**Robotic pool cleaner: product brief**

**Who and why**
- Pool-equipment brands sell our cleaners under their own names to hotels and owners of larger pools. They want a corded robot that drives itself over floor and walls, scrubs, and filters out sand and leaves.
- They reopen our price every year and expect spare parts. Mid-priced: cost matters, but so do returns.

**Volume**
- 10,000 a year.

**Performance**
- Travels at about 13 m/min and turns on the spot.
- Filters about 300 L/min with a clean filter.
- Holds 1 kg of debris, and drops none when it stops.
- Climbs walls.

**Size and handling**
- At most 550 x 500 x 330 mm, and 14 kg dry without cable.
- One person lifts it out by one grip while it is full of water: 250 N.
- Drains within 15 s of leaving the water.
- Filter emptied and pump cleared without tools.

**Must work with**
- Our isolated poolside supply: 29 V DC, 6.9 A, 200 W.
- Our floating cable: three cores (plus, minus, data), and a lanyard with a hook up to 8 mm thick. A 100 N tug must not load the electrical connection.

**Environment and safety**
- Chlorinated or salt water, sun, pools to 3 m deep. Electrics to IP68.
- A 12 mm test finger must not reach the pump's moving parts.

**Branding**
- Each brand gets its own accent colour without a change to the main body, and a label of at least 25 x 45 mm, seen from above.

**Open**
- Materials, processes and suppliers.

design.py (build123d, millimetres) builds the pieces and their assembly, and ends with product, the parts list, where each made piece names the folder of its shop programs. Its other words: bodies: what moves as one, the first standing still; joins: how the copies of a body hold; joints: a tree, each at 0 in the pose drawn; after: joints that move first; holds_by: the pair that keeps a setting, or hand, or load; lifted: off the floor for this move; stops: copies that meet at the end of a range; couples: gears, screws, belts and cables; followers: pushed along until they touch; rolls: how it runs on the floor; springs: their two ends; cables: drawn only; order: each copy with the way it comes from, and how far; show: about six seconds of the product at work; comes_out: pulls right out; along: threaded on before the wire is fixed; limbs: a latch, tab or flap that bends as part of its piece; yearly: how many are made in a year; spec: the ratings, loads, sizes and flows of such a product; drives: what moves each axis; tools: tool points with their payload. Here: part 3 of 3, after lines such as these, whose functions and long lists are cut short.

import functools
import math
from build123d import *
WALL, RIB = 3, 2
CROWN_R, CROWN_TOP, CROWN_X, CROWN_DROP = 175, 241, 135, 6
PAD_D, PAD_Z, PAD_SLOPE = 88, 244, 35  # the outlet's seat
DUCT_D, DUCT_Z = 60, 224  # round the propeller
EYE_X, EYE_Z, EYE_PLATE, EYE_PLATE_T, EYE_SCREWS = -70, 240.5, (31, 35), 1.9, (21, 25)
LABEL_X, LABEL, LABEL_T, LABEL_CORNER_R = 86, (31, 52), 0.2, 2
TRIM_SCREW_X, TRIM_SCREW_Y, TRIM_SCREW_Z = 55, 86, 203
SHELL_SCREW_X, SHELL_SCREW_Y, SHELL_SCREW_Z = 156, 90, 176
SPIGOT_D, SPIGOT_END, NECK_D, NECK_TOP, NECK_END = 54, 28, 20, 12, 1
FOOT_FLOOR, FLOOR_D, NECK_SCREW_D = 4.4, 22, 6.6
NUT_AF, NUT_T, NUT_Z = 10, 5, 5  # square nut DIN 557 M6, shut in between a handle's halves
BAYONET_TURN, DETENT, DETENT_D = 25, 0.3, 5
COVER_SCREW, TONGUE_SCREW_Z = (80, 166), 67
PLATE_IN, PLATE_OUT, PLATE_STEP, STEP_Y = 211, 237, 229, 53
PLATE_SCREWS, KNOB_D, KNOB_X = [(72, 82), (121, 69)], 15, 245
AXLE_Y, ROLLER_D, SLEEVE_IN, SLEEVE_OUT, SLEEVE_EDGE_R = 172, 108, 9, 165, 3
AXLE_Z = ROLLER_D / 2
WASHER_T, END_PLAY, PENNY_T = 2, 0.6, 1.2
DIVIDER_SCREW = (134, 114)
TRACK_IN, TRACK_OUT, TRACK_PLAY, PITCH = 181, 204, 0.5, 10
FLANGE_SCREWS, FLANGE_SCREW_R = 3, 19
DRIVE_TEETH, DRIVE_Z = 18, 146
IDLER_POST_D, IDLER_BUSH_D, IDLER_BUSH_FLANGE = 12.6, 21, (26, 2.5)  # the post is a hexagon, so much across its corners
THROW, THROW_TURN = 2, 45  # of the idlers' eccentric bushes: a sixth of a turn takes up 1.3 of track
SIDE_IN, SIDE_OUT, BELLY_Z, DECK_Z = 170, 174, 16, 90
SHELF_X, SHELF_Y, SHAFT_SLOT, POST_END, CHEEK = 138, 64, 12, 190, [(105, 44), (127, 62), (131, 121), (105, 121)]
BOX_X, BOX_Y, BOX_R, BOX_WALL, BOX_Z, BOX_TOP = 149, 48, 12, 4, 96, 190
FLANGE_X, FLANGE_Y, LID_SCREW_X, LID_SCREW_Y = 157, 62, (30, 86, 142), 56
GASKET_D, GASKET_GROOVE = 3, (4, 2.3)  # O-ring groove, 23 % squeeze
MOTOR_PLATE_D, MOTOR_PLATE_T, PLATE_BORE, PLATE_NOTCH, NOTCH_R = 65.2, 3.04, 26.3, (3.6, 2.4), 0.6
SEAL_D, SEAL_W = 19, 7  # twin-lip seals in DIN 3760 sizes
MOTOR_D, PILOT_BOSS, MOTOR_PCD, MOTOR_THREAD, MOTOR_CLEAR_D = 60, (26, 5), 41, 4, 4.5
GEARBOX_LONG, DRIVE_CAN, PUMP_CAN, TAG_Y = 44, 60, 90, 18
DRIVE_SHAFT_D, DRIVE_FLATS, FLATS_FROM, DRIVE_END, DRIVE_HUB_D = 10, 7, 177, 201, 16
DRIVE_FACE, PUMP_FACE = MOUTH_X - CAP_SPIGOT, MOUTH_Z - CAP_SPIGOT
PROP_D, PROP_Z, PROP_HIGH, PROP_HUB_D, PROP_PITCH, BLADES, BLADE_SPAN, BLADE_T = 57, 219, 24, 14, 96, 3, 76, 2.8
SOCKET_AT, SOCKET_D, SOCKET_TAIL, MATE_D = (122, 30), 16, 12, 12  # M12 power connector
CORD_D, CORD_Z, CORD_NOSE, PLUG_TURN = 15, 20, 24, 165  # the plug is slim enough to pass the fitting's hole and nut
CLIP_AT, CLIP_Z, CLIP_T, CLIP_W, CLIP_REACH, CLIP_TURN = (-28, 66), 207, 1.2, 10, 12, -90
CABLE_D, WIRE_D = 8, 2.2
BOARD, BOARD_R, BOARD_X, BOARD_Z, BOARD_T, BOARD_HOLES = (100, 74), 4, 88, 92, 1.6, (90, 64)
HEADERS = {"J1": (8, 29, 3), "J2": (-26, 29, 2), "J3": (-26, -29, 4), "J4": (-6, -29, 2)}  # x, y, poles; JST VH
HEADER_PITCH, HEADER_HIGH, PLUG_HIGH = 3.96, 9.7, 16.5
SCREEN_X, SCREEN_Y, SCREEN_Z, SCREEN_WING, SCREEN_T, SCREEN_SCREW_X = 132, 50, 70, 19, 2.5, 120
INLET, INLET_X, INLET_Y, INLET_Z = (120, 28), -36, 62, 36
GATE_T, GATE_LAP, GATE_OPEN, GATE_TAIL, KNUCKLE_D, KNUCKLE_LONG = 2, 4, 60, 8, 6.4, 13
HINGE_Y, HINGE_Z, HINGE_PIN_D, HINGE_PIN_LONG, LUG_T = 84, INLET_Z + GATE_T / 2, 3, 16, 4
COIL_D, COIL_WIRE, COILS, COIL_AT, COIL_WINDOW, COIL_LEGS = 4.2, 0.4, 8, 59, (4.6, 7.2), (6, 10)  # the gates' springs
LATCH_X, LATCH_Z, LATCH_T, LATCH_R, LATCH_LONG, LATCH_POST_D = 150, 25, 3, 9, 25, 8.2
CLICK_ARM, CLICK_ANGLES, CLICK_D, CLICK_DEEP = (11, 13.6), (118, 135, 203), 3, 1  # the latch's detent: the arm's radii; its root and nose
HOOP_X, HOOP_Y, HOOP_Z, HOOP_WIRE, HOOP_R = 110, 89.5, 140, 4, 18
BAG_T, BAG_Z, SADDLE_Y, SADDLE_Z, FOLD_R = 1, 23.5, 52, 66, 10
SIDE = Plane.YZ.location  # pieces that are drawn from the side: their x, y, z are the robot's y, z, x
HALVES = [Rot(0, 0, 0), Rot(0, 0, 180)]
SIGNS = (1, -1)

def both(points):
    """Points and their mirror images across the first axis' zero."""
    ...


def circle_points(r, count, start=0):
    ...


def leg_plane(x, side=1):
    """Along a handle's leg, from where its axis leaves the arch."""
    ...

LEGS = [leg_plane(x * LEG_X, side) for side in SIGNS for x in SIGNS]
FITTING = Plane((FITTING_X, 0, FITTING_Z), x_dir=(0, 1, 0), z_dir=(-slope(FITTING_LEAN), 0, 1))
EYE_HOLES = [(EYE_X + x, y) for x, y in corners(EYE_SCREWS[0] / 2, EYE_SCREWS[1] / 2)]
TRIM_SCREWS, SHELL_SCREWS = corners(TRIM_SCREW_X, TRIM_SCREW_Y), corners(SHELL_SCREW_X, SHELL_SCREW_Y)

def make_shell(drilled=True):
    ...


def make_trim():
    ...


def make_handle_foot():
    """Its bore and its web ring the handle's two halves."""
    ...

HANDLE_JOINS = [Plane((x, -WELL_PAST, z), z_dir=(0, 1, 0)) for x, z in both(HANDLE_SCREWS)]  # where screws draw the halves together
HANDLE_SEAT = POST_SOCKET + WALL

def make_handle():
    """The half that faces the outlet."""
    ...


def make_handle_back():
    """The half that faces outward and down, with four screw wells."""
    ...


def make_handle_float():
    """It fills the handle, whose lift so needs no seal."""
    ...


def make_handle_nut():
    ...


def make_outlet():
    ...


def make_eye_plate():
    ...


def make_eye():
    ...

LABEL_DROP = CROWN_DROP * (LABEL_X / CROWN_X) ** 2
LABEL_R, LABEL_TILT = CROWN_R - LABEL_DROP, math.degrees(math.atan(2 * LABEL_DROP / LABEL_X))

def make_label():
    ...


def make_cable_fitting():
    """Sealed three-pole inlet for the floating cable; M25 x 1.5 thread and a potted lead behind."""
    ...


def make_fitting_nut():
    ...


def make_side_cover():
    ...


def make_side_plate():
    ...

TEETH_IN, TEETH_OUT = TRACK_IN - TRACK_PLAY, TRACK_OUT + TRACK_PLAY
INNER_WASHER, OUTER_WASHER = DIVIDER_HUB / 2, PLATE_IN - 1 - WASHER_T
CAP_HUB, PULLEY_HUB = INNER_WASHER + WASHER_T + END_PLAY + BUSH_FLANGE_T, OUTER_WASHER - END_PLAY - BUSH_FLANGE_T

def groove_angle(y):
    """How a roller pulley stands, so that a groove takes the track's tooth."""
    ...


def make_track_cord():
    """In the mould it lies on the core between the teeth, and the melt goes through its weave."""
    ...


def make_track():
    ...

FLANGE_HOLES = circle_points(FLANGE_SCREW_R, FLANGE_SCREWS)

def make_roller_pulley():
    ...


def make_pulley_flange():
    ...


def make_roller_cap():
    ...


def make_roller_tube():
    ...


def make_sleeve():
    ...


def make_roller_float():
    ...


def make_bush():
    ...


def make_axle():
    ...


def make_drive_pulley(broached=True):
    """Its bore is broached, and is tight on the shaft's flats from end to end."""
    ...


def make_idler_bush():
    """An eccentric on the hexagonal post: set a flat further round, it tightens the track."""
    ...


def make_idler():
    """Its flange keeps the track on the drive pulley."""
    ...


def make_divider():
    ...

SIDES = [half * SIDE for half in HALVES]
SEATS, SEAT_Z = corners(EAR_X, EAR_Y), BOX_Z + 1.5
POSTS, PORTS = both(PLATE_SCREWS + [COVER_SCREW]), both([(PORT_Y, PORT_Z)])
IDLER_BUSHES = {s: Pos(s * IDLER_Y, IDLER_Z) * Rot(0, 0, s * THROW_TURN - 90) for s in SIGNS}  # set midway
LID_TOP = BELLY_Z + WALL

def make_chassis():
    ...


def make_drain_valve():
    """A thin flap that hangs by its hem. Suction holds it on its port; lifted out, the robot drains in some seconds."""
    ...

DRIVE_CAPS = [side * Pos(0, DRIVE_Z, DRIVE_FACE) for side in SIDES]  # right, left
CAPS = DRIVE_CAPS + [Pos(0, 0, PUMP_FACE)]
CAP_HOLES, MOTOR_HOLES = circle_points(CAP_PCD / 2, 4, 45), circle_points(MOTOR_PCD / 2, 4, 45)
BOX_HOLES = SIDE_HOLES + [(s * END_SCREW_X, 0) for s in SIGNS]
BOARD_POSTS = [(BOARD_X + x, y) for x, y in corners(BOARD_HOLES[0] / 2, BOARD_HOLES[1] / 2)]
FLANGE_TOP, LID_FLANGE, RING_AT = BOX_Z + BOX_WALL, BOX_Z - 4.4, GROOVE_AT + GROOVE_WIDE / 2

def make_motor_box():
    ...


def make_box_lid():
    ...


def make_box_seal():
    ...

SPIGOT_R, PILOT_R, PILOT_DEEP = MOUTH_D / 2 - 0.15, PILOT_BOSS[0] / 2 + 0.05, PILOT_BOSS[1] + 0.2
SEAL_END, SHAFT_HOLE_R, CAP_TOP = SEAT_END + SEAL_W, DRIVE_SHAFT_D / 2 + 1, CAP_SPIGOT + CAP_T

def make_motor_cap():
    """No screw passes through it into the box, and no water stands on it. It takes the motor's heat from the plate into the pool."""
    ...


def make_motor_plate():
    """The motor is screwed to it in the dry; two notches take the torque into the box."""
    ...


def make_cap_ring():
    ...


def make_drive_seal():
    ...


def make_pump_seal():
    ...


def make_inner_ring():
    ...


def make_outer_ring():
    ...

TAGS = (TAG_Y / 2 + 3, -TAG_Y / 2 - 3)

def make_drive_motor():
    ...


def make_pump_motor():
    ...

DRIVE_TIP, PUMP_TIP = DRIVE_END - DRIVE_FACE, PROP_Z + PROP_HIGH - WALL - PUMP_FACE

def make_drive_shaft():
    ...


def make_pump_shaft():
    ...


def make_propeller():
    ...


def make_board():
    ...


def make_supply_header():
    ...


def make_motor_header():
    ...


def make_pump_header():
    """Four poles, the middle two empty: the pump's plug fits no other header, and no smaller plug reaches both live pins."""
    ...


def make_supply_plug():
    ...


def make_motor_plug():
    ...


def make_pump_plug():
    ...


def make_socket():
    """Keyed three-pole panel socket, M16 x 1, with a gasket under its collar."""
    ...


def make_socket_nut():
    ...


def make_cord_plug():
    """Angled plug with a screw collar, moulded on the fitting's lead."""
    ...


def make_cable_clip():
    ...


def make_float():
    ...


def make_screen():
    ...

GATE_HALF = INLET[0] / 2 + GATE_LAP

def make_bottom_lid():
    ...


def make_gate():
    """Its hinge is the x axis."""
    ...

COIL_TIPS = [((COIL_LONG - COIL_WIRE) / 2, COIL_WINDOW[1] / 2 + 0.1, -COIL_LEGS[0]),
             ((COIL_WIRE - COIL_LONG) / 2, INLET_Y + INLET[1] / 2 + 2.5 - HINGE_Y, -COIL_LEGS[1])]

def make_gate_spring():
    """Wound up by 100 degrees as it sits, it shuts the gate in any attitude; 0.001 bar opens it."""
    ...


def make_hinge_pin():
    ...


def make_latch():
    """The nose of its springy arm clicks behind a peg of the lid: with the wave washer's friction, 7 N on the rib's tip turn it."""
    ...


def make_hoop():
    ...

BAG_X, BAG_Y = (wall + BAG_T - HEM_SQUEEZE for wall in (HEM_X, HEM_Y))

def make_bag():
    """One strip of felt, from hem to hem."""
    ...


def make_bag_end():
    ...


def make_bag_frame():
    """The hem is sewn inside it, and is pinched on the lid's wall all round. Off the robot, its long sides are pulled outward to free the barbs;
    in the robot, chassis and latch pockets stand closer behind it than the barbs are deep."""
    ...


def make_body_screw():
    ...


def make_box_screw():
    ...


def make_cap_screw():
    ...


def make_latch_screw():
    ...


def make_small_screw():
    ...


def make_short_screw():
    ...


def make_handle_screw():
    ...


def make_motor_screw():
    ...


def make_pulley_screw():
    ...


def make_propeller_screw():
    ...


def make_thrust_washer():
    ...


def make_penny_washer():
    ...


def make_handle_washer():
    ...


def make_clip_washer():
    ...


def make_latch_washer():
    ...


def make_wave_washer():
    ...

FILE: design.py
# ---------------------------------------------------------------- places
DOWN = Rot(180, 0, 0)  # a screw that is driven upward
AXLE_YS = (-AXLE_Y, AXLE_Y)
ROLLERS = [side * Pos(y * s, AXLE_Z, 0) * Rot(0, 0, groove_angle(y * s)) for side, s in zip(SIDES, SIGNS) for y in AXLE_YS]  # front and rear right, front and rear left
IDLER_AT = [side * IDLER_BUSHES[end * s] for side, s in zip(SIDES, SIGNS) for end in (-1, 1)]
DRIVE_AT = [side * Pos(0, DRIVE_Z, 0) * Rot(0, 0, 90) for side in SIDES]
PUMP_AT = CAPS[2]
GATE_AT = [half * Pos(INLET_X, HINGE_Y, HINGE_Z) for half in HALVES]
GATE_SPRINGS = [place * Pos(COIL_AT, 0, 0) for place in GATE_AT]
LATCH_AT = [half * Pos(LATCH_X, 0, LATCH_Z) for half in HALVES]
SOCKET = Pos(*SOCKET_AT, BOX_TOP)
CORD_PLUG = SOCKET * Rot(0, 0, PLUG_TURN)
CLIP = Pos(*CLIP_AT, CLIP_Z) * Rot(0, 0, CLIP_TURN) * DOWN * Pos(-CLIP_REACH, 0, 0)
CLIP_WASHER = Pos(*CLIP_AT, CLIP_Z - 2 * CLIP_T - 0.2) * DOWN
HANDLES = [leg_plane(0, s).location for s in SIGNS]
HANDLE_WASHERS = [leg.location * Pos(0, 0, NECK_END - FOOT_FLOOR) * DOWN for leg in LEGS]
HEADER_AT = {name: Pos(BOARD_X + x, y, BOARD_Z + BOARD_T) * Rot(0, 0, 180 * (y > 0)) for name, (x, y, _) in HEADERS.items()}
MOTOR_HEADERS = [HEADER_AT[name] for name in ("J2", "J4")]
COVER_TONGUE = Pos(0, TONGUE_SCREW_Z, PLATE_STEP + WALL)
BODY_SCREWS = {
    "divider": [Pos(0, s * DIVIDER_SCREW[0], DIVIDER_SCREW[1] + WALL) for s in SIGNS],
    "clip": [CLIP_WASHER * Pos(0, 0, 0.8)],
    "unit": [Pos(*at, FLANGE_TOP) for at in SEATS],
    "idler": [place * Pos(THROW, 0, TEETH_OUT + IDLER_BUSH_FLANGE[1]) for place in IDLER_AT],
    "handle": [place * on.offset(HANDLE_SEAT).location for place in HANDLES for on in HANDLE_JOINS],
    "plate": [side * Pos(*at, POST_END + WALL) for side in SIDES for at in both(PLATE_SCREWS)],
    "shell": [Pos(*at, SHELL_SCREW_Z - WALL) * DOWN for at in SHELL_SCREWS],
    "cover": [side * place for side in SIDES for place in [Pos(*at, POST_END + WALL) for at in both([COVER_SCREW])] + [COVER_TONGUE]],
}
CAP_SCREWS = {
    "cap": [cap * Pos(*at, CAP_TOP) for cap in CAPS for at in CAP_HOLES],
    "trim": [Pos(*at, TRIM_SCREW_Z - WALL) * DOWN for at in TRIM_SCREWS],
}
SMALL_SCREWS = {
    "flange": [roller * Pos(*at, TEETH_OUT + WALL) for roller in ROLLERS for at in FLANGE_HOLES],
    "eye": [Pos(*at, EYE_Z + EYE_PLATE_T) for at in EYE_HOLES],
}
SHORT_SCREWS = {
    "board": [Pos(*at, BOARD_Z + BOARD_T) for at in BOARD_POSTS],
    "screen": [Pos(s * SCREEN_SCREW_X, 0, SCREEN_Z) * DOWN for s in SIGNS],
}


def every(groups):
    return [place for places in groups.values() for place in places]


if __name__ == "__main__":
    trim, handle, handle_foot, side_cover, side_plate = make_trim(), make_handle(), make_handle_foot(), make_side_cover(), make_side_plate()
    divider, drain_valve = make_divider(), make_drain_valve()
    axle, sleeve, roller_tube, roller_float = make_axle(), make_sleeve(), make_roller_tube(), make_roller_float()
    roller_cap, roller_pulley, pulley_flange = make_roller_cap(), make_roller_pulley(), make_pulley_flange()
    bush, thrust_washer, track, drive_pulley, idler = make_bush(), make_thrust_washer(), make_track(), make_drive_pulley(), make_idler()
    motor_cap, cap_ring, drive_motor, drive_shaft, drive_seal = make_motor_cap(), make_cap_ring(), make_drive_motor(), make_drive_shaft(), make_drive_seal()
    motor_header, motor_plug, foam = make_motor_header(), make_motor_plug(), make_float()
    gate, hinge_pin, latch, hoop = make_gate(), make_hinge_pin(), make_latch(), make_hoop()
    body_screw, box_screw, cap_screw, latch_screw, small_screw = make_body_screw(), make_box_screw(), make_cap_screw(), make_latch_screw(), make_small_screw()
    short_screw, handle_screw, motor_screw, pulley_screw = make_short_screw(), make_handle_screw(), make_motor_screw(), make_pulley_screw()
    handle_back, handle_float, handle_nut, handle_washer = make_handle_back(), make_handle_float(), make_handle_nut(), make_handle_washer()
    inner_ring, outer_ring, motor_plate, track_cord, idler_bush = make_inner_ring(), make_outer_ring(), make_motor_plate(), make_track_cord(), make_idler_bush()
    penny_washer, latch_washer, wave_washer, gate_spring, bag_end = make_penny_washer(), make_latch_washer(), make_wave_washer(), make_gate_spring(), make_bag_end()
    assembly = Compound(children=[
        Pos() * make_chassis(),  # Chassis-1
        Pos() * make_shell(),  # Shell-1
        *[half * trim for half in HALVES],  # Trim panel
        *[place * handle for place in HANDLES],  # Handle
        *[place * handle_back for place in HANDLES],  # Handle back
        *[place * handle_float for place in HANDLES],  # Handle float
        *[leg.location * handle_foot for leg in LEGS],  # Handle foot
        *[leg.location * Pos(0, 0, NUT_Z + 0.05) * handle_nut for leg in LEGS],  # Handle nut
        Pos(0, 0, PAD_Z) * make_outlet(),  # Outlet-1
        Pos(EYE_X, 0, EYE_Z) * make_eye_plate(),  # Eye plate-1
        Pos(EYE_X, 0, EYE_Z) * Rot(0, 0, 90) * make_eye(),  # Eye-1
        Pos(LABEL_X, 0, CROWN_TOP - LABEL_DROP) * Rot(0, LABEL_TILT, 0) * make_label(),  # Label-1
        FITTING.location * make_cable_fitting(),  # Cable fitting-1
        FITTING.location * Pos(0, 0, -WALL) * DOWN * make_fitting_nut(),  # Fitting nut-1
        *[side * side_cover for side in SIDES],  # Side cover

        *[side * side_plate for side in SIDES],  # Side plate
        *[side * divider for side in SIDES],  # Divider
        *[side * Pos(*at, SIDE_OUT) * drain_valve for side in SIDES for at in PORTS],  # Drain valve
        *[SIDE * Pos(y, AXLE_Z, 0) * axle for y in AXLE_YS],  # Axle
        *[place * sleeve for place in ROLLERS],  # Sleeve
        *[place * roller_tube for place in ROLLERS],  # Roller tube
        *[place * roller_float for place in ROLLERS],  # Roller float
        *[place * roller_cap for place in ROLLERS],  # Roller cap
        *[place * roller_pulley for place in ROLLERS],  # Roller pulley
        *[place * pulley_flange for place in ROLLERS],  # Pulley flange
        *[place * end * bush for place in ROLLERS for end in (Pos(0, 0, CAP_HUB) * DOWN, Pos(0, 0, PULLEY_HUB))],  # Bush
        *[place * Pos(0, 0, x) * thrust_washer for x in (INNER_WASHER, OUTER_WASHER) for place in ROLLERS],  # Thrust washer
        *[side * track for side in SIDES],  # Track
        *[side * track_cord for side in SIDES],  # Track cord
        *[place * drive_pulley for place in DRIVE_AT],  # Drive pulley
        *[place * idler for place in IDLER_AT],  # Idler
        *[place * idler_bush for place in IDLER_AT],  # Idler bush
        Pos() * make_motor_box(),  # Motor box-1
        Pos() * make_box_lid(),  # Box lid-1
        Pos(0, 0, BOX_Z - GASKET_GROOVE[1] / 2) * make_box_seal(),  # Box seal-1
        *[cap * motor_cap for cap in CAPS],  # Motor cap
        *[cap * motor_plate for cap in CAPS],  # Motor plate
        *[cap * Pos(0, 0, RING_AT) * cap_ring for cap in CAPS],  # Cap O-ring
        *[cap * drive_motor for cap in DRIVE_CAPS],  # Drive motor
        *[place * Pos(0, 0, DRIVE_FACE) * drive_shaft for place in DRIVE_AT],  # Drive shaft
        *[cap * Pos(0, 0, PILOT_DEEP) * outer_ring for cap in DRIVE_CAPS],  # Drive bearing outer ring
        *[cap * Pos(0, 0, PILOT_DEEP) * inner_ring for cap in DRIVE_CAPS],  # Drive bearing inner ring
        *[cap * Pos(0, 0, SEAL_END - SEAL_W) * drive_seal for cap in DRIVE_CAPS],  # Drive seal
        PUMP_AT * make_pump_motor(),  # Pump motor-1
        PUMP_AT * make_pump_shaft(),  # Pump shaft-1
        PUMP_AT * Pos(0, 0, PILOT_DEEP) * outer_ring,  # Pump bearing outer ring-1
        PUMP_AT * Pos(0, 0, PILOT_DEEP) * inner_ring,  # Pump bearing inner ring-1
        PUMP_AT * Pos(0, 0, SEAL_END - SEAL_W) * make_pump_seal(),  # Pump seal-1
        Pos(0, 0, PROP_Z) * make_propeller(),  # Propeller-1
        Pos(BOARD_X, 0, BOARD_Z) * make_board(),  # Control board-1
        HEADER_AT["J1"] * make_supply_header(),  # Supply header-1
        HEADER_AT["J1"] * make_supply_plug(),  # Supply plug-1
        *[place * motor_header for place in MOTOR_HEADERS],  # Motor header
        *[place * motor_plug for place in MOTOR_HEADERS],  # Motor plug
        HEADER_AT["J3"] * make_pump_header(),  # Pump header-1
        HEADER_AT["J3"] * make_pump_plug(),  # Pump plug-1
        SOCKET * make_socket(),  # Box socket-1
        SOCKET * Pos(0, 0, -BOX_WALL) * DOWN * make_socket_nut(),  # Socket nut-1
        CORD_PLUG * make_cord_plug(),  # Cord plug-1
        CLIP * make_cable_clip(),  # Cable clip-1
        *[half * Pos(s * LID_SCREW_X[1], LID_SCREW_Y, FLANGE_TOP) * foam for half in HALVES for s in SIGNS],  # Float
        Pos() * make_screen(),  # Screen-1
        Pos() * make_bottom_lid(),  # Bottom lid-1
        *[place * gate for place in GATE_AT],  # Gate
        *[place * gate_spring for place in GATE_SPRINGS],  # Gate spring
        *[place * Rot(0, -90 * s, 0) * Pos(0, 0, -GATE_HALF - 0.4 - LUG_T) * hinge_pin for place in GATE_AT for s in SIGNS],  # Hinge pin
        *[place * latch for place in LATCH_AT],  # Latch
        *[Pos(0, s * HOOP_Y, LID_TOP) * hoop for s in SIGNS],  # Bag hoop
        Pos() * make_bag(),  # Filter bag-1
        *[side * Pos(0, 0, BAG_X - BAG_T) * bag_end for side in SIDES],  # Bag end
        Pos() * make_bag_frame(),  # Bag frame-1
        *[place * body_screw for place in every(BODY_SCREWS)],  # Body screw
        *[place * cap_screw for place in every(CAP_SCREWS)],  # Cap screw
        *[place * small_screw for place in every(SMALL_SCREWS)],  # Small screw
        *[Pos(*at, LID_FLANGE) * DOWN * box_screw for at in BOX_HOLES],  # Box screw
        *[place * short_screw for place in every(SHORT_SCREWS)],  # Short screw
        *[place * Pos(0, 0, PENNY_T) * handle_screw for place in HANDLE_WASHERS],  # Handle screw
        *[place * handle_washer for place in HANDLE_WASHERS],  # Handle washer
        *[cap * Pos(*at, MOTOR_PLATE_T) * motor_screw for cap in CAPS for at in MOTOR_HOLES],  # Motor screw
        *[place * Pos(0, 0, DRIVE_END + PENNY_T) * pulley_screw for place in DRIVE_AT],  # Pulley screw
        *[place * Pos(0, 0, DRIVE_END) * penny_washer for place in DRIVE_AT],  # Penny washer
        Pos(0, 0, PROP_Z + PROP_HIGH) * make_propeller_screw(),  # Propeller screw-1
        CLIP_WASHER * make_clip_washer(),  # Clip washer-1
        *[place * Pos(0, 0, -0.8) * DOWN * latch_screw for place in LATCH_AT],  # Latch screw
        *[place * DOWN * latch_washer for place in LATCH_AT],  # Latch washer
        *[place * Pos(0, 0, LATCH_T) * wave_washer for place in LATCH_AT],  # Wave washer
    ])


def copies(piece, count, first=1):
    return [f"{piece}-{k}" for k in range(first, first + count)]


def screws(piece, groups, name):
    before = list(groups)[:list(groups).index(name)]
    return copies(piece, len(groups[name]), 1 + sum(len(groups[other]) for other in before))


def made(piece, material, finish, **more):
    return {piece: {"folder": piece.lower().replace(" ", "_"), "material": material, "finish": finish, **more}}


def bought(piece, name, material="stainless steel 316", finish="stainless steel", **more):
    return {piece: {"bought": name, "material": material, "finish": finish, **more}}


def thread(male, d, pitch, z0, z1, at=(0, 0)):
    return {"male": male, "d": d, "pitch": pitch, "from": [*at, z0], "to": [*at, z1]}


def put(names, way=None, travel=40, **more):
    return {"put": [names] if isinstance(names, str) else list(names), **({"from": list(way), "travel": travel} if way else {}), **more}


def hinge(name, at, axis, on="frame", **more):
    return {"name": name, "type": "hinge", "on": on, "moves": name, "at": list(at), "axis": list(axis), **more}


def point(place, *at):
    return tuple((place * Pos(*at)).position)


def heading(place, *way):
    return tuple((place * Pos(*way)).position - place.position)


def cable(d, colour, points, first, last):
    """A lead through these points, which leaves along first and arrives along last."""
    points = [Vector(*p) for p in points]
    ways = [Vector(*first)] + [(b - a).normalized() + (c - b).normalized() for a, b, c in zip(points, points[1:], points[2:])] + [Vector(*last)]
    return {"d": d, "finish": f"{colour} rubber", "through": [["frame", list(p), list(w.normalized())] for p, w in zip(points, ways)]}


def pole(name, k):
    """Where a wire enters the plug on that header, counted along x."""
    x, y, poles = HEADERS[name]
    return BOARD_X + x + (k - (poles - 1) / 2) * HEADER_PITCH, y, BOARD_Z + BOARD_T + PLUG_HIGH - 1


def supply_wire(k, pin, colour, via):
    return cable(WIRE_D, colour, [point(SOCKET, *circle_points(3.5, 3, 90)[pin], -SOCKET_TAIL), *via, pole("J1", k)], BELOW, BELOW)


def motor_lead(motor, long, k, name, via):
    """A motor's two wires take the outer poles of its plug."""
    end = pole(name, (HEADERS[name][2] - 1, 0)[k])
    return cable(WIRE_D, ("red", "black")[k], [point(motor, TAG_Y, TAGS[k], -long - 2), *via, end], heading(motor, 1, 0, 0), BELOW)


ABOVE, BELOW, OUTWARD = (0, 0, 1), (0, 0, -1), [(1, 0, 0), (-1, 0, 0)]
BLUE, BLACK, WHITE = "#2fa9ea plastic", "black plastic", "white plastic"
SIDE_NAMES = ["right", "left"]
ROLLER_NAMES = [f"{end} {side} roller" for side in SIDE_NAMES for end in ("front", "rear")]
IDLER_NAMES = [f"{end} {side} idler" for side in SIDE_NAMES for end in ("front", "rear")]
GEAR_MOTOR = "planetary gear motor 60 mm, brushed, 29 V DC, 30 W, 75:1, 45 rpm, 4 N m, 1.1 A, stainless shaft stepped to 10 mm with two flats"
PUMP_MOTOR = "permanent-magnet motor 60 mm, brushed, 29 V DC, 130 W, 2800 rpm, 0.32 N m, 4.5 A, with thermal cut-out, stainless shaft stepped to 8 mm with a flat"
FACE_THREADS = [thread(False, MOTOR_THREAD, 0.7, 0, -9, at) for at in MOTOR_HOLES]
DRIVE_LONG = GEARBOX_LONG + DRIVE_CAN
BOARD_HEADERS, BOARD_PLUGS = [[f"Supply {part}-1", *copies(f"Motor {part}", 2), f"Pump {part}-1"] for part in ("header", "plug")]
body_screws, cap_screws = functools.partial(screws, "Body screw", BODY_SCREWS), functools.partial(screws, "Cap screw", CAP_SCREWS)
small_screws, short_screws = functools.partial(screws, "Small screw", SMALL_SCREWS), functools.partial(screws, "Short screw", SHORT_SCREWS)


def roller_copies(k):
    names = [f"{piece}-{k + 1}" for piece in ("Roller tube", "Sleeve", "Roller float", "Roller cap", "Roller pulley", "Pulley flange")]
    return names + copies("Bush", 2, 2 * k + 1) + small_screws("flange")[FLANGE_SCREWS * k:FLANGE_SCREWS * (k + 1)]


def roller_group(k):
    """Cap, pulley and bushes are keyed slip fits; on its axle, the thrust washers keep the roller together."""
    tube, sleeve, foam, cap, pulley, flange, inner, outer, *fixings = roller_copies(k)
    out, back = OUTWARD[k // 2], OUTWARD[1 - k // 2]
    return {"group": ROLLER_NAMES[k], "steps": [put(tube), put(sleeve, back, 170), put(cap, back), put(inner, back), put(foam, out, 170), put(pulley, out),
                                                put(outer, out), put(flange, out), put(fixings, out)]}


def motor_copies(k):
    """What sits in motor cap k: case, shaft, seal, and the bearing's two rings."""
    kind, number = ("Pump", 1) if k == 2 else ("Drive", k + 1)
    return [f"{kind} {part}-{number}" for part in ("motor", "shaft", "seal", "bearing outer ring", "bearing inner ring")]


def motor_joins(k):
    _, shaft, seal, _, inner = motor_copies(k)
    return [[seal, f"Motor cap-{k + 1}", "press"], [inner, shaft, "press"]]


def motor_steps(k):
    """The bearing is pressed on by its inner ring while that lies open. The cap slides on last, its seal over a fitting sleeve, and comes off again alone."""
    motor, shaft, seal, *bearing = motor_copies(k)
    out, back, cap = heading(CAPS[k], 0, 0, 1), heading(CAPS[k], 0, 0, -1), f"Motor cap-{k + 1}"
    unit = [put([motor, shaft]), put(bearing, out, 60), put(f"Motor plate-{k + 1}", out, 60), put(copies("Motor screw", 4, 4 * k + 1), out)]
    sealed = [put(cap), put(seal, back), put(f"Cap O-ring-{k + 1}", in_place="opened")]  # stretched over the spigot
    return [{"group": motor, "steps": unit}, put(f"@{motor}", out, 130), {"group": cap, "steps": sealed}, put(f"@{cap}", out, 60),
            put(cap_screws("cap")[4 * k:4 * k + 4], out)]


def track_steps(k):
    """An endless loop, moulded round its cord, is laid slack over the pulleys."""
    return [put(f"Track cord-{k + 1}", in_place="wound"), put(f"Track-{k + 1}", in_place="wound")]


def gear_steps():
    """The right side is stacked on its plate, whose sockets hold the axles, and goes in as one. Plate and dividers then hold the axles for the left side."""
    right, left = OUTWARD
    stack = [put("Side plate-1"), put(copies("Axle", 2), left, 30), put(copies("Thrust washer", 2, 5), left, 460),
             *[step for j in (0, 1) for step in (roller_group(j), put(f"@{ROLLER_NAMES[j]}", left, 460))], put(copies("Thrust washer", 2), left, 240), *track_steps(0)]
    return [put("Drive pulley-1", right), put("Drive pulley-2", left), {"group": "running gear", "steps": stack}, put("@running gear", right, 460),
            put(body_screws("plate")[:4], right, 80), *drive_steps(0),
            put(copies("Thrust washer", 2, 3), left, 240), *[step for j in (2, 3) for step in (roller_group(j), put(f"@{ROLLER_NAMES[j]}", left, 240))],
            put(copies("Thrust washer", 2, 7), left), *track_steps(1), put("Side plate-2", left, 60), put(body_screws("plate")[4:], left, 80), *drive_steps(1)]


def drive_steps(k):
    """The track is slack until its idlers go in, above the side plate and after it."""
    out = OUTWARD[k]
    return [put(f"Penny washer-{k + 1}", out), put(f"Pulley screw-{k + 1}", out),
            put(copies("Idler", 2, 2 * k + 1), out), put(copies("Idler bush", 2, 2 * k + 1), out), put(body_screws("idler")[2 * k:2 * k + 2], out)]


def handle_steps(k):
    up, out, name = LEGS[2 * k].z_dir, LEGS[2 * k].y_dir, f"{('rear', 'front')[k]} handle"
    feet, nuts, washers, fixings = (copies(f"Handle {piece}", 2, 2 * k + 1) for piece in ("foot", "nut", "washer", "screw"))
    halves = [put(f"Handle-{k + 1}"), put(nuts, out), put(f"Handle float-{k + 1}", out, 60), put(f"Handle back-{k + 1}", out, 60),
              put(body_screws("handle")[4 * k:4 * k + 4], out, 50)]
    return [put(feet, up), {"group": name, "steps": halves}, put(f"@{name}", up, 60), put(washers, -up), put(fixings, -up)]


def gate_steps(k):
    return [put(f"Gate-{k + 1}", ABOVE), put(f"Gate spring-{k + 1}", ABOVE, 20), *[put(f"Hinge pin-{2 * k + j + 1}", OUTWARD[(k + j) % 2], 16) for j in (0, 1)]]


product = {
    "name": "Robotic pool cleaner",
    "yearly": 10000,
    "pieces": {
        **made("Chassis", "ABS", BLACK), **made("Shell", "ASA", BLUE), **made("Trim panel", "ASA", BLACK), **made("Handle", "ASA", BLUE), **made("Handle back", "ASA", BLUE),
        **made("Handle foot", "ASA", BLUE), **made("Outlet", "ASA", BLACK), **made("Eye plate", "stainless steel 316", "stainless steel"),
        **made("Eye", "stainless steel 316", "stainless steel"),
        **made("Label", "PET", WHITE), **made("Side cover", "ASA", BLACK), **made("Side plate", "ASA", BLACK), **made("Divider", "ABS", BLACK),
        **made("Drain valve", "rubber EPDM", "black rubber"), **made("Axle", "stainless steel 316", "stainless steel"),
        **made("Sleeve", "foam", "#8d8d8a foam"),  # PVA sponge with open cells: it soaks through and gives no lift
        **made("Roller float", "foam", "white foam"), **made("Float", "foam", "white foam"), **made("Handle float", "foam", "white foam"),  # rigid, with closed cells
        **made("Roller tube", "PVC", BLACK), **made("Roller cap", "acetal (POM)", BLACK), **made("Roller pulley", "acetal (POM)", WHITE),
        **made("Pulley flange", "acetal (POM)", WHITE), **made("Bush", "acetal (POM)", WHITE), **made("Track", "TPU", "#eba62c plastic"),
        **made("Drive pulley", "acetal (POM)", WHITE), **made("Idler", "acetal (POM)", WHITE), **made("Idler bush", "ABS", BLACK),
        **made("Motor plate", "aluminium 5052-H32", "aluminium"), **made("Motor box", "PBT-GF30", BLACK),
        **made("Box lid", "PBT-GF30", BLACK), **made("Motor cap", "aluminium 6061-T6", "anodised aluminium"), **made("Propeller", "PA6-GF30", "#f1ead6 plastic"),
        **made("Control board", "FR4", "green plastic"), **made("Screen", "PP", "grey plastic"),
        **made("Bottom lid", "ABS", BLACK), **made("Latch", "acetal (POM)", WHITE),
        **made("Gate", "acetal (POM)", "grey plastic"),
        **made("Bag hoop", "stainless steel 316", "stainless steel"),
        **made("Filter bag", "felt", "white felt"), **made("Bag end", "felt", "white felt"), **made("Bag frame", "PP", WHITE),  # polyester felt
        **bought("Drive motor", GEAR_MOTOR, "steel", "zinc steel", grams=1350, threads=FACE_THREADS),
        **bought("Drive shaft", GEAR_MOTOR, grams=38, threads=[thread(False, MOTOR_THREAD, 0.7, DRIVE_TIP, DRIVE_TIP - 12)]),
        **bought("Pump motor", PUMP_MOTOR, "steel", "black steel", grams=1150, threads=FACE_THREADS),
        **bought("Pump shaft", PUMP_MOTOR, grams=23, threads=[thread(False, 3, 0.5, PUMP_TIP, PUMP_TIP - 12)]),
        **bought("Drive seal", "twin-lip shaft seal 10 x 19 x 7, type DC, nbr, stainless springs, greased, 1 bar", "rubber NBR", "black rubber", grams=3.3),
        **bought("Pump seal", "twin-lip shaft seal 8 x 19 x 7, type DC, nbr, stainless springs, greased, 1 bar", "rubber NBR", "black rubber", grams=3.7),
        **bought("Drive bearing outer ring", "BEARING 6901 sealed, stainless", "stainless steel 420"),
        **bought("Drive bearing inner ring", "BEARING 6901 sealed, stainless", "stainless steel 420"),
        **bought("Pump bearing outer ring", "BEARING 6901 sealed, stainless", "stainless steel 420"),
        **bought("Pump bearing inner ring", "BEARING 6901 sealed, stainless", "stainless steel 420"),
        **bought("Cap O-ring", "ORING 62x2.5", "rubber NBR", "black rubber"),
        **bought("Box seal", "O-ring 239 x 3, NBR 70", "rubber NBR", "black rubber", grams=6.6),
        **bought("Track cord", "endless woven aramid tape 970 x 18 x 0.8", "fabric", "#d8c66a fabric", grams=12),
        **bought("Gate spring", "torsion spring, wire 0.4, outside 4.6, 8 coils, 4 N mm at 100 deg, stainless", "stainless spring steel 301", grams=0.12, flexible=True),
        **bought("Cable fitting", "waterproof cable inlet connector M25 x 1.5 with boot and lead, 3 poles, 30 V 10 A, IP68", "PA6", BLACK, grams=48,
                 threads=[thread(True, 25, 1.5, 0, -12)]),
        **bought("Fitting nut", "locknut M25 x 1.5, nylon", "PA6", BLACK, grams=3, threads=[thread(False, 25, 1.5, 0, 6)]),
        **bought("Box socket", "waterproof M12 power socket, panel thread M16 x 1, 3 poles, 30 V 10 A, IP68", "PA6", BLACK, grams=9, threads=[thread(True, SOCKET_D, 1, 0, -10)]),
        **bought("Socket nut", "panel nut M16 x 1, nylon", "PA6", BLACK, grams=0.5, threads=[thread(False, SOCKET_D, 1, 0, 4)]),
        **bought("Cord plug", "waterproof angled M12 power plug with locking collar, 3 poles, 30 V 10 A, IP68", "PA6", BLACK, grams=9),
        **bought("Cable clip", "nylon P-clip 8 mm, 10 wide, M4, black", "PA6", BLACK, grams=0.75, flexible=True),
        **bought("Supply header", "board header JST B3P-VH-FB-B, 3 poles, 10 A", "PA6", WHITE, grams=1.2),
        **bought("Motor header", "board header JST B2P-VH-FB-B, 2 poles, 10 A", "PA6", WHITE, grams=0.8),
        **bought("Pump header", "board header JST B4P-VH-FB-B, 4 poles, 10 A", "PA6", WHITE, grams=1.6),
        **bought("Supply plug", "crimp plug JST VHR-3N, 3 poles, 10 A", "PA6", WHITE, grams=1.3),
        **bought("Motor plug", "crimp plug JST VHR-2N, 2 poles, 10 A", "PA6", WHITE, grams=0.9),
        **bought("Pump plug", "crimp plug JST VHR-4N, 4 poles, 10 A", "PA6", WHITE, grams=1.3),
        **bought("Thrust washer", "washer DIN 433 for M12, 13 x 20 x 2, acetal", "acetal (POM)", BLACK, grams=0.5),
        **bought("Hinge pin", "knurled pin for plastics 3 x 16, stainless A4", grams=0.9),
        **bought("Wave washer", "wave spring washer for bearing 625, 15.6 x 12.8 x 0.2, 20 N", "stainless spring steel 301", grams=0.1, flexible=True),
        **bought("Handle nut", "square nut DIN 557 M6, stainless A4", grams=2.9, threads=[thread(False, 6, 1, 0, NUT_T)]),
        **bought("Body screw", "TAPPING 4.2x16"), **bought("Box screw", "TAPPING 3.5x16"), **bought("Cap screw", "TAPPING 3.5x13"),
        **bought("Latch screw", "TAPPING 3.5x9.5"), **bought("Small screw", "TAPPING 2.9x13"), **bought("Short screw", "TAPPING 2.9x9.5"),
        **bought("Handle screw", "ISO7045 M6x16 with locking patch"), **bought("Motor screw", "ISO7045 M4x10 with locking patch"),
        **bought("Pulley screw", "ISO7045 M4x12 with locking patch"), **bought("Propeller screw", "ISO7045 M3x10 with locking patch"),
        **bought("Handle washer", "penny washer M6, 20 x 1.2, stainless A4", grams=2.8), **bought("Clip washer", "ISO7089 M4"),
        **bought("Penny washer", "penny washer M4, 16 x 1.2, stainless A4", grams=1.8),
        **bought("Latch washer", "large washer ISO7093 M3.5, 11 x 0.8, stainless A4", grams=0.5),
    },
    "bodies": {
        "frame": ["Chassis-1"],
        **{f"{side} drive": [f"{piece}-{k + 1}" for piece in ("Drive shaft", "Drive bearing inner ring", "Drive pulley", "Penny washer", "Pulley screw")]
           for k, side in enumerate(SIDE_NAMES)},
        **{name: roller_copies(k) for k, name in enumerate(ROLLER_NAMES)},
        **{name: [f"Idler-{k + 1}"] for k, name in enumerate(IDLER_NAMES)},
        "pump": ["Pump shaft-1", "Pump bearing inner ring-1", "Propeller-1", "Propeller screw-1"],
        "lid": ["Bottom lid-1", "Filter bag-1", "Bag frame-1", *copies("Hinge pin", 4),
                *[name for piece in ("Bag end", "Bag hoop", "Gate spring", "Latch screw", "Latch washer", "Wave washer") for name in copies(piece, 2)]],
        "rear gate": ["Gate-1"], "front gate": ["Gate-2"], "right latch": ["Latch-1"], "left latch": ["Latch-2"],
    },
    "joins": [
        *[[f"{foam}-{k}", f"Roller tube-{k}", "press"] for foam in ("Sleeve", "Roller float") for k in (1, 2, 3, 4)],
        *[[f"Track-{k}", f"Track cord-{k}", "overmould"] for k in (1, 2)],
        *[[f"Drive pulley-{k}", f"Drive shaft-{k}", "press"] for k in (1, 2)],
        ["Outlet-1", "Shell-1", "snap"],  # a bayonet with detents
        ["Label-1", "Shell-1", "glue"],
        ["Eye-1", "Eye plate-1", "weld"],  # TIG, from below
        *[[name, "Chassis-1", "snap"] for name in copies("Drain valve", 4)],
        *[[name, "Motor box-1", "press"] for name in copies("Float", 4)],
        *[join for k in range(3) for join in motor_joins(k)],
        *[[name, "Control board-1", "solder"] for name in BOARD_HEADERS],
        # the board's plugs latch, and the cord plug has a screw collar
        *[[plug, socket, "press"] for plug, socket in zip(BOARD_PLUGS + ["Cord plug-1"], BOARD_HEADERS + ["Box socket-1"])],
        *[[name, "Bottom lid-1", "press"] for name in copies("Hinge pin", 4)],
        *[[name, "Bottom lid-1", "press"] for name in copies("Bag hoop", 2)],  # held by the spring of their legs more than by the fit
        *[[end, other, "sew"] for end in copies("Bag end", 2) for other in ("Filter bag-1", "Bag frame-1")], ["Filter bag-1", "Bag frame-1", "sew"],
        ["Bag frame-1", "Bottom lid-1", "snap"],
    ],
    "joints": [
        *[hinge(f"{side} drive", point(place, 0, 0, DRIVE_FACE), (1, 0, 0)) for side, place in zip(SIDE_NAMES, DRIVE_AT)],
        *[hinge(name, point(place, 0, 0, (SLEEVE_IN + SLEEVE_OUT) / 2), (1, 0, 0)) for name, place in zip(ROLLER_NAMES, ROLLERS)],
        *[hinge(name, point(place, 0, 0, (TRACK_IN + TRACK_OUT) / 2), (1, 0, 0)) for name, place in zip(IDLER_NAMES, IDLER_AT)],
        hinge("pump", (0, 0, PUMP_FACE), ABOVE),  # anticlockwise from above, it lifts the water
        {"name": "lid", "type": "slide", "on": "frame", "moves": "lid", "at": [0, 0, BELLY_Z], "axis": list(BELOW), "range": [0, 140], "comes_out": True, "lifted": True,
         "after": {"right latch": 90, "left latch": 90}, "holds_by": ["Latch-1", "Chassis-1"]},  # both latches hold it
        *[hinge(f"{end} gate", place.position, heading(place, -1, 0, 0), "lid", range=[0, GATE_OPEN], holds_by="load") for end, place in zip(("rear", "front"), GATE_AT)],
        *[hinge(f"{side} latch", place.position, ABOVE, "lid", range=[0, 90], holds_by=[f"Wave washer-{k + 1}", f"Latch-{k + 1}"])
          for k, (side, place) in enumerate(zip(SIDE_NAMES, LATCH_AT))],
    ],
    "limbs": [{"name": f"{side} detent", "of": f"Latch-{k + 1}", "box": [[-CLICK_ARM[1] - CLICK_D, -LATCH_R, -1], [-LATCH_R - 0.2, LATCH_R - 1, LATCH_T + 1]],
               "at": list(point(LATCH_AT[k], *circle_points(sum(CLICK_ARM) / 2, 1, CLICK_ANGLES[1] + 5)[0], LATCH_T / 2)), "axis": list(ABOVE), "range": [0, 6]}
              for k, side in enumerate(SIDE_NAMES)],
    "followers": [{"joint": f"{side} detent", "between": [f"Latch-{k + 1}", "Bottom lid-1"], "toward": -1} for k, side in enumerate(SIDE_NAMES)],
    "springs": [{"copy": f"Gate spring-{k + 1}", "from": ["lid", list(point(place, *COIL_TIPS[1]))], "to": [f"{end} gate", list(point(place, *COIL_TIPS[0]))]}
                for k, (end, place) in enumerate(zip(("rear", "front"), GATE_SPRINGS))],
    "stops": [
        {"joint": "lid", "at": 0, "between": ["Bottom lid-1", "Chassis-1"]},
        *[{"joint": f"{end} gate", "at": at, "between": [f"Gate-{k + 1}", "Bottom lid-1"]} for k, end in enumerate(("rear", "front")) for at in (0, GATE_OPEN)],
        *[{"joint": f"{side} latch", "at": at, "between": [f"Latch-{k + 1}", "Bottom lid-1"]} for k, side in enumerate(SIDE_NAMES) for at in (0, 90)],
    ],
    "couples": [
        *[{"follows": name, "drive": f"{SIDE_NAMES[k // 2]} drive", "between": [f"Roller pulley-{k + 1}", f"Drive pulley-{k // 2 + 1}"],
           "belt": f"Track-{k // 2 + 1}"} for k, name in enumerate(ROLLER_NAMES)],
        *[{"follows": name, "drive": f"{SIDE_NAMES[k // 2]} drive", "between": [f"Idler-{k + 1}", f"Drive pulley-{k // 2 + 1}"], "belt": f"Track-{k // 2 + 1}",
           "crossed": True} for k, name in enumerate(IDLER_NAMES)],
    ],
    "drives": [
        *[{"joint": f"{side} drive", "by": [f"Drive motor-{k + 1}", f"Drive shaft-{k + 1}"], "rated": 4, "peak": 6, "speed": 45 * 6}
          for k, side in enumerate(SIDE_NAMES)],
        {"joint": "pump", "by": ["Pump motor-1", "Pump shaft-1"], "rated": 0.32, "peak": 0.48, "speed": 2800 * 6},
    ],
    "tools": [{"on": "Bottom lid-1", "at": [0, 0, LID_TOP], "payload_kg": 1}],
    # 13 m a minute. Air and floats leave it about 0.4 kg in water, so the jet's 13.5 N holds it on a wall.
    "rolls": {"along": [0, -1, 0], "wheels": [[name, f"Sleeve-{k + 1}"] for k, name in enumerate(ROLLER_NAMES)],
              "driven_by": ROLLER_NAMES[0]},  # all four rollers drive, and it steers by the speeds of its two sides
    # One rail: 29 V DC, 6.9 A, from the isolated poolside supply, whose switch is the stop and cuts all three motors.
    #   floating cable -> cable fitting -> 3-core lead (plus, minus, data) -> cord plug, box socket -> three wires, 1 mm2 -> J1, fuse F1 10 A
    #   5 V, 30 mA: regulator U1 on the board, for the controller U2 and the comparator U7; 3.3 V, 1 mA: U6, for the accelerometer U5
    #   right gear motor, 0.3 A on the floor, 1.1 A rated, limited to 1.7 A by its H-bridge U3 -> J2 -> two wires
    #   left gear motor, likewise: H-bridge U4 -> J4 -> two wires
    #   pump motor, 4.4 A at work, 4.5 A rated, with a thermal cut-out: MOSFET Q1 with shunt and 10 A freewheel diode -> J3, poles 1 and 4 -> two wires
    #     U7 chops Q1 from 6.5 A up; a jammed pump so takes 4 A from the rail and carries 9.6 A, until the controller stops it
    #   At work it draws 5 A. The pump starts before the drives, and is throttled to 3 A while a drive takes over 1.1 A: 6.5 A at most, 6.8 A with all at rating.
    #   No brakes or encoders. The accelerometer tells slope, wall and which end is up; a leg that meets no wall in its time is reversed; the currents tell
    #   a jam and dry running. The motors' heat goes through their plates and caps into the pool: 0.3 K a watt, 11 K at the pump's rated loss.
    "cables": [
        # The lead is clipped to the shell and comes away with it. Its bow lets the shell stand about 70 higher while a hand mates the plug through the open right end.
        # The wires' loops let the box lid down by 60.
        cable(CABLE_D, "blue", [point(FITTING.location, 0, 0, -6), (-93, 14, 195), (-64, 58, 196), point(CLIP, 0, 0, CLIP_T + CABLE_D / 2), (6, 86, 190), (36, 74, 191),
                                (64, 47, 204), point(CORD_PLUG, CORD_NOSE, 0, CORD_Z)], -FITTING.z_dir, heading(CORD_PLUG, -1, 0, 0)),
        supply_wire(0, 1, "red", [(110, 37, 161), (76, 33, 166), (63, 40, 142), (92, 29, 128)]),
        supply_wire(1, 0, "white", [(113, 35, 157), (70, 34, 157), (64, 36, 135), (94, 33, 126)]),
        supply_wire(2, 2, "black", [(110, 33, 152), (137, 41, 139), (133, 37, 123), (102, 29, 133)]),
        motor_lead(DRIVE_CAPS[0], DRIVE_LONG, 0, "J2", [(36, 29, 157), (17, 34, 154), (11, 39, 134), (53, 37, 126)]),
        motor_lead(DRIVE_CAPS[0], DRIVE_LONG, 1, "J2", [(34, 31, 133), (16, 39, 122), (24, 40, 107), (52, 32, 120)]),
        motor_lead(DRIVE_CAPS[1], DRIVE_LONG, 0, "J4", [(-29, -36, 158), (2, -39, 170), (63, -39, 160), (84, -32, 126)]),
        motor_lead(DRIVE_CAPS[1], DRIVE_LONG, 1, "J4", [(-27, -34, 137), (0, -38, 142), (60, -39, 149), (76, -29, 127)]),
        motor_lead(PUMP_AT, PUMP_CAN, 0, "J3", [(33, 6, 98), (37, -5, 110), (38, -25, 125), (53, -34, 125)]),
        motor_lead(PUMP_AT, PUMP_CAN, 1, "J3", [(31, -23, 101), (17, -40, 119), (26, -39, 133), (44, -34, 125)]),
    ],
    "order": [
        put("Chassis-1"),
        *[put(copies("Drain valve", 2, 2 * k + 1), OUTWARD[k], 20) for k in (0, 1)],
        put(copies("Divider", 2), BELOW, 110), put(body_screws("divider"), ABOVE),
        {"group": "motor unit", "steps": [
            put("Motor box-1"), put("Box socket-1", ABOVE), put("Socket nut-1", BELOW, 100),
            *motor_steps(0), *motor_steps(1), *motor_steps(2),
            {"group": "electronics", "steps": [
                put("Box lid-1"),
                {"group": "board", "steps": [put("Control board-1"), put(BOARD_HEADERS, ABOVE)]},
                put("@board", ABOVE), put(short_screws("board"), ABOVE), put(BOARD_PLUGS, ABOVE), put("Box seal-1", ABOVE)]},
            put("@electronics", BELOW), put(copies("Box screw", len(BOX_HOLES)), BELOW),
            put("Propeller-1", ABOVE), put("Propeller screw-1", ABOVE)]},
        put("@motor unit", ABOVE, 160), put(body_screws("unit"), ABOVE, 140), put(copies("Float", 4), ABOVE, 130),
        *gear_steps(),
        {"group": "top", "steps": [
            put("Shell-1"), put(copies("Trim panel", 2), ABOVE), put(cap_screws("trim"), BELOW), *handle_steps(0), *handle_steps(1),
            {"group": "eye", "steps": [put("Eye plate-1"), put("Eye-1", ABOVE)]}, put("@eye", ABOVE), put(small_screws("eye"), ABOVE),
            put("Cable fitting-1", path=[list(FITTING.z_dir * 8), [0, 0, 40]]), put("Fitting nut-1", -FITTING.z_dir),  # plug and lead go through both first
            put("Cable clip-1", BELOW), put("Clip washer-1", BELOW), put(body_screws("clip"), BELOW), put("Label-1", ABOVE)]},
        put("Cord plug-1", ABOVE), put("@top", ABOVE, 110), put(body_screws("shell"), BELOW, 180),
        *[step for k in (0, 1) for step in (put(f"Side cover-{k + 1}", OUTWARD[k], 70), put(body_screws("cover")[3 * k:3 * k + 3], OUTWARD[k], 60))],
        put("Outlet-1", ABOVE, turn={"at": [0, 0, PAD_Z], "axis": list(BELOW), "angle": BAYONET_TURN}),
        put("Screen-1", BELOW, 90), put(short_screws("screen"), BELOW, 80),
        {"group": "filter", "steps": [
            put("Bottom lid-1"), *gate_steps(0), *gate_steps(1), put(copies("Bag hoop", 2), ABOVE),
            {"group": "bag", "steps": [put("Filter bag-1"), *[put(f"Bag end-{k + 1}", OUTWARD[k], 20) for k in (0, 1)], put("Bag frame-1", BELOW, 20)]},
            put("@bag", ABOVE, 130)]},
        put("@filter", BELOW, 140), put(copies("Wave washer", 2), BELOW, 20),
        *[put(f"Latch-{k + 1}", BELOW, 20, turn={"at": list(place.position), "axis": list(ABOVE), "angle": 90}) for k, place in enumerate(LATCH_AT)],
        put(copies("Latch washer", 2), BELOW, 20), put(copies("Latch screw", 2), BELOW, 20),
    ],
    "show": [
        {"move": {"pump": 720, "front gate": GATE_OPEN, "rear gate": GATE_OPEN}, "seconds": 1},
        {"move": {"pump": 2520, "right drive": 420, "left drive": 420}, "seconds": 2, "steady": True},
        {"move": {"pump": 3600, "right drive": 420, "left drive": 630}, "seconds": 1, "steady": True},
        {"move": {"pump": 5400, "right drive": 0, "left drive": 210}, "seconds": 2, "steady": True},
        {"move": {"pump": 5760, "front gate": 0, "rear gate": 0}, "seconds": 0.6},
    ],
    "spec": {
        "size": [490, 452, 294], "grams": 12500, "volts": 29, "watts": 200, "ip": 68,
        "flows": [{"of": "water", "bar": 0.05, "in": [INLET_X, INLET_Y, LID_TOP], "out": [0, DUCT_D / 3, PAD_Z + 3],
                   "open": {"rear gate": GATE_OPEN, "front gate": GATE_OPEN}}],
        "loads": [{"on": "Handle-1", "newtons": 250, "way": list(ABOVE)}],  # lifted out of the pool by one handle, full of water
    },
}
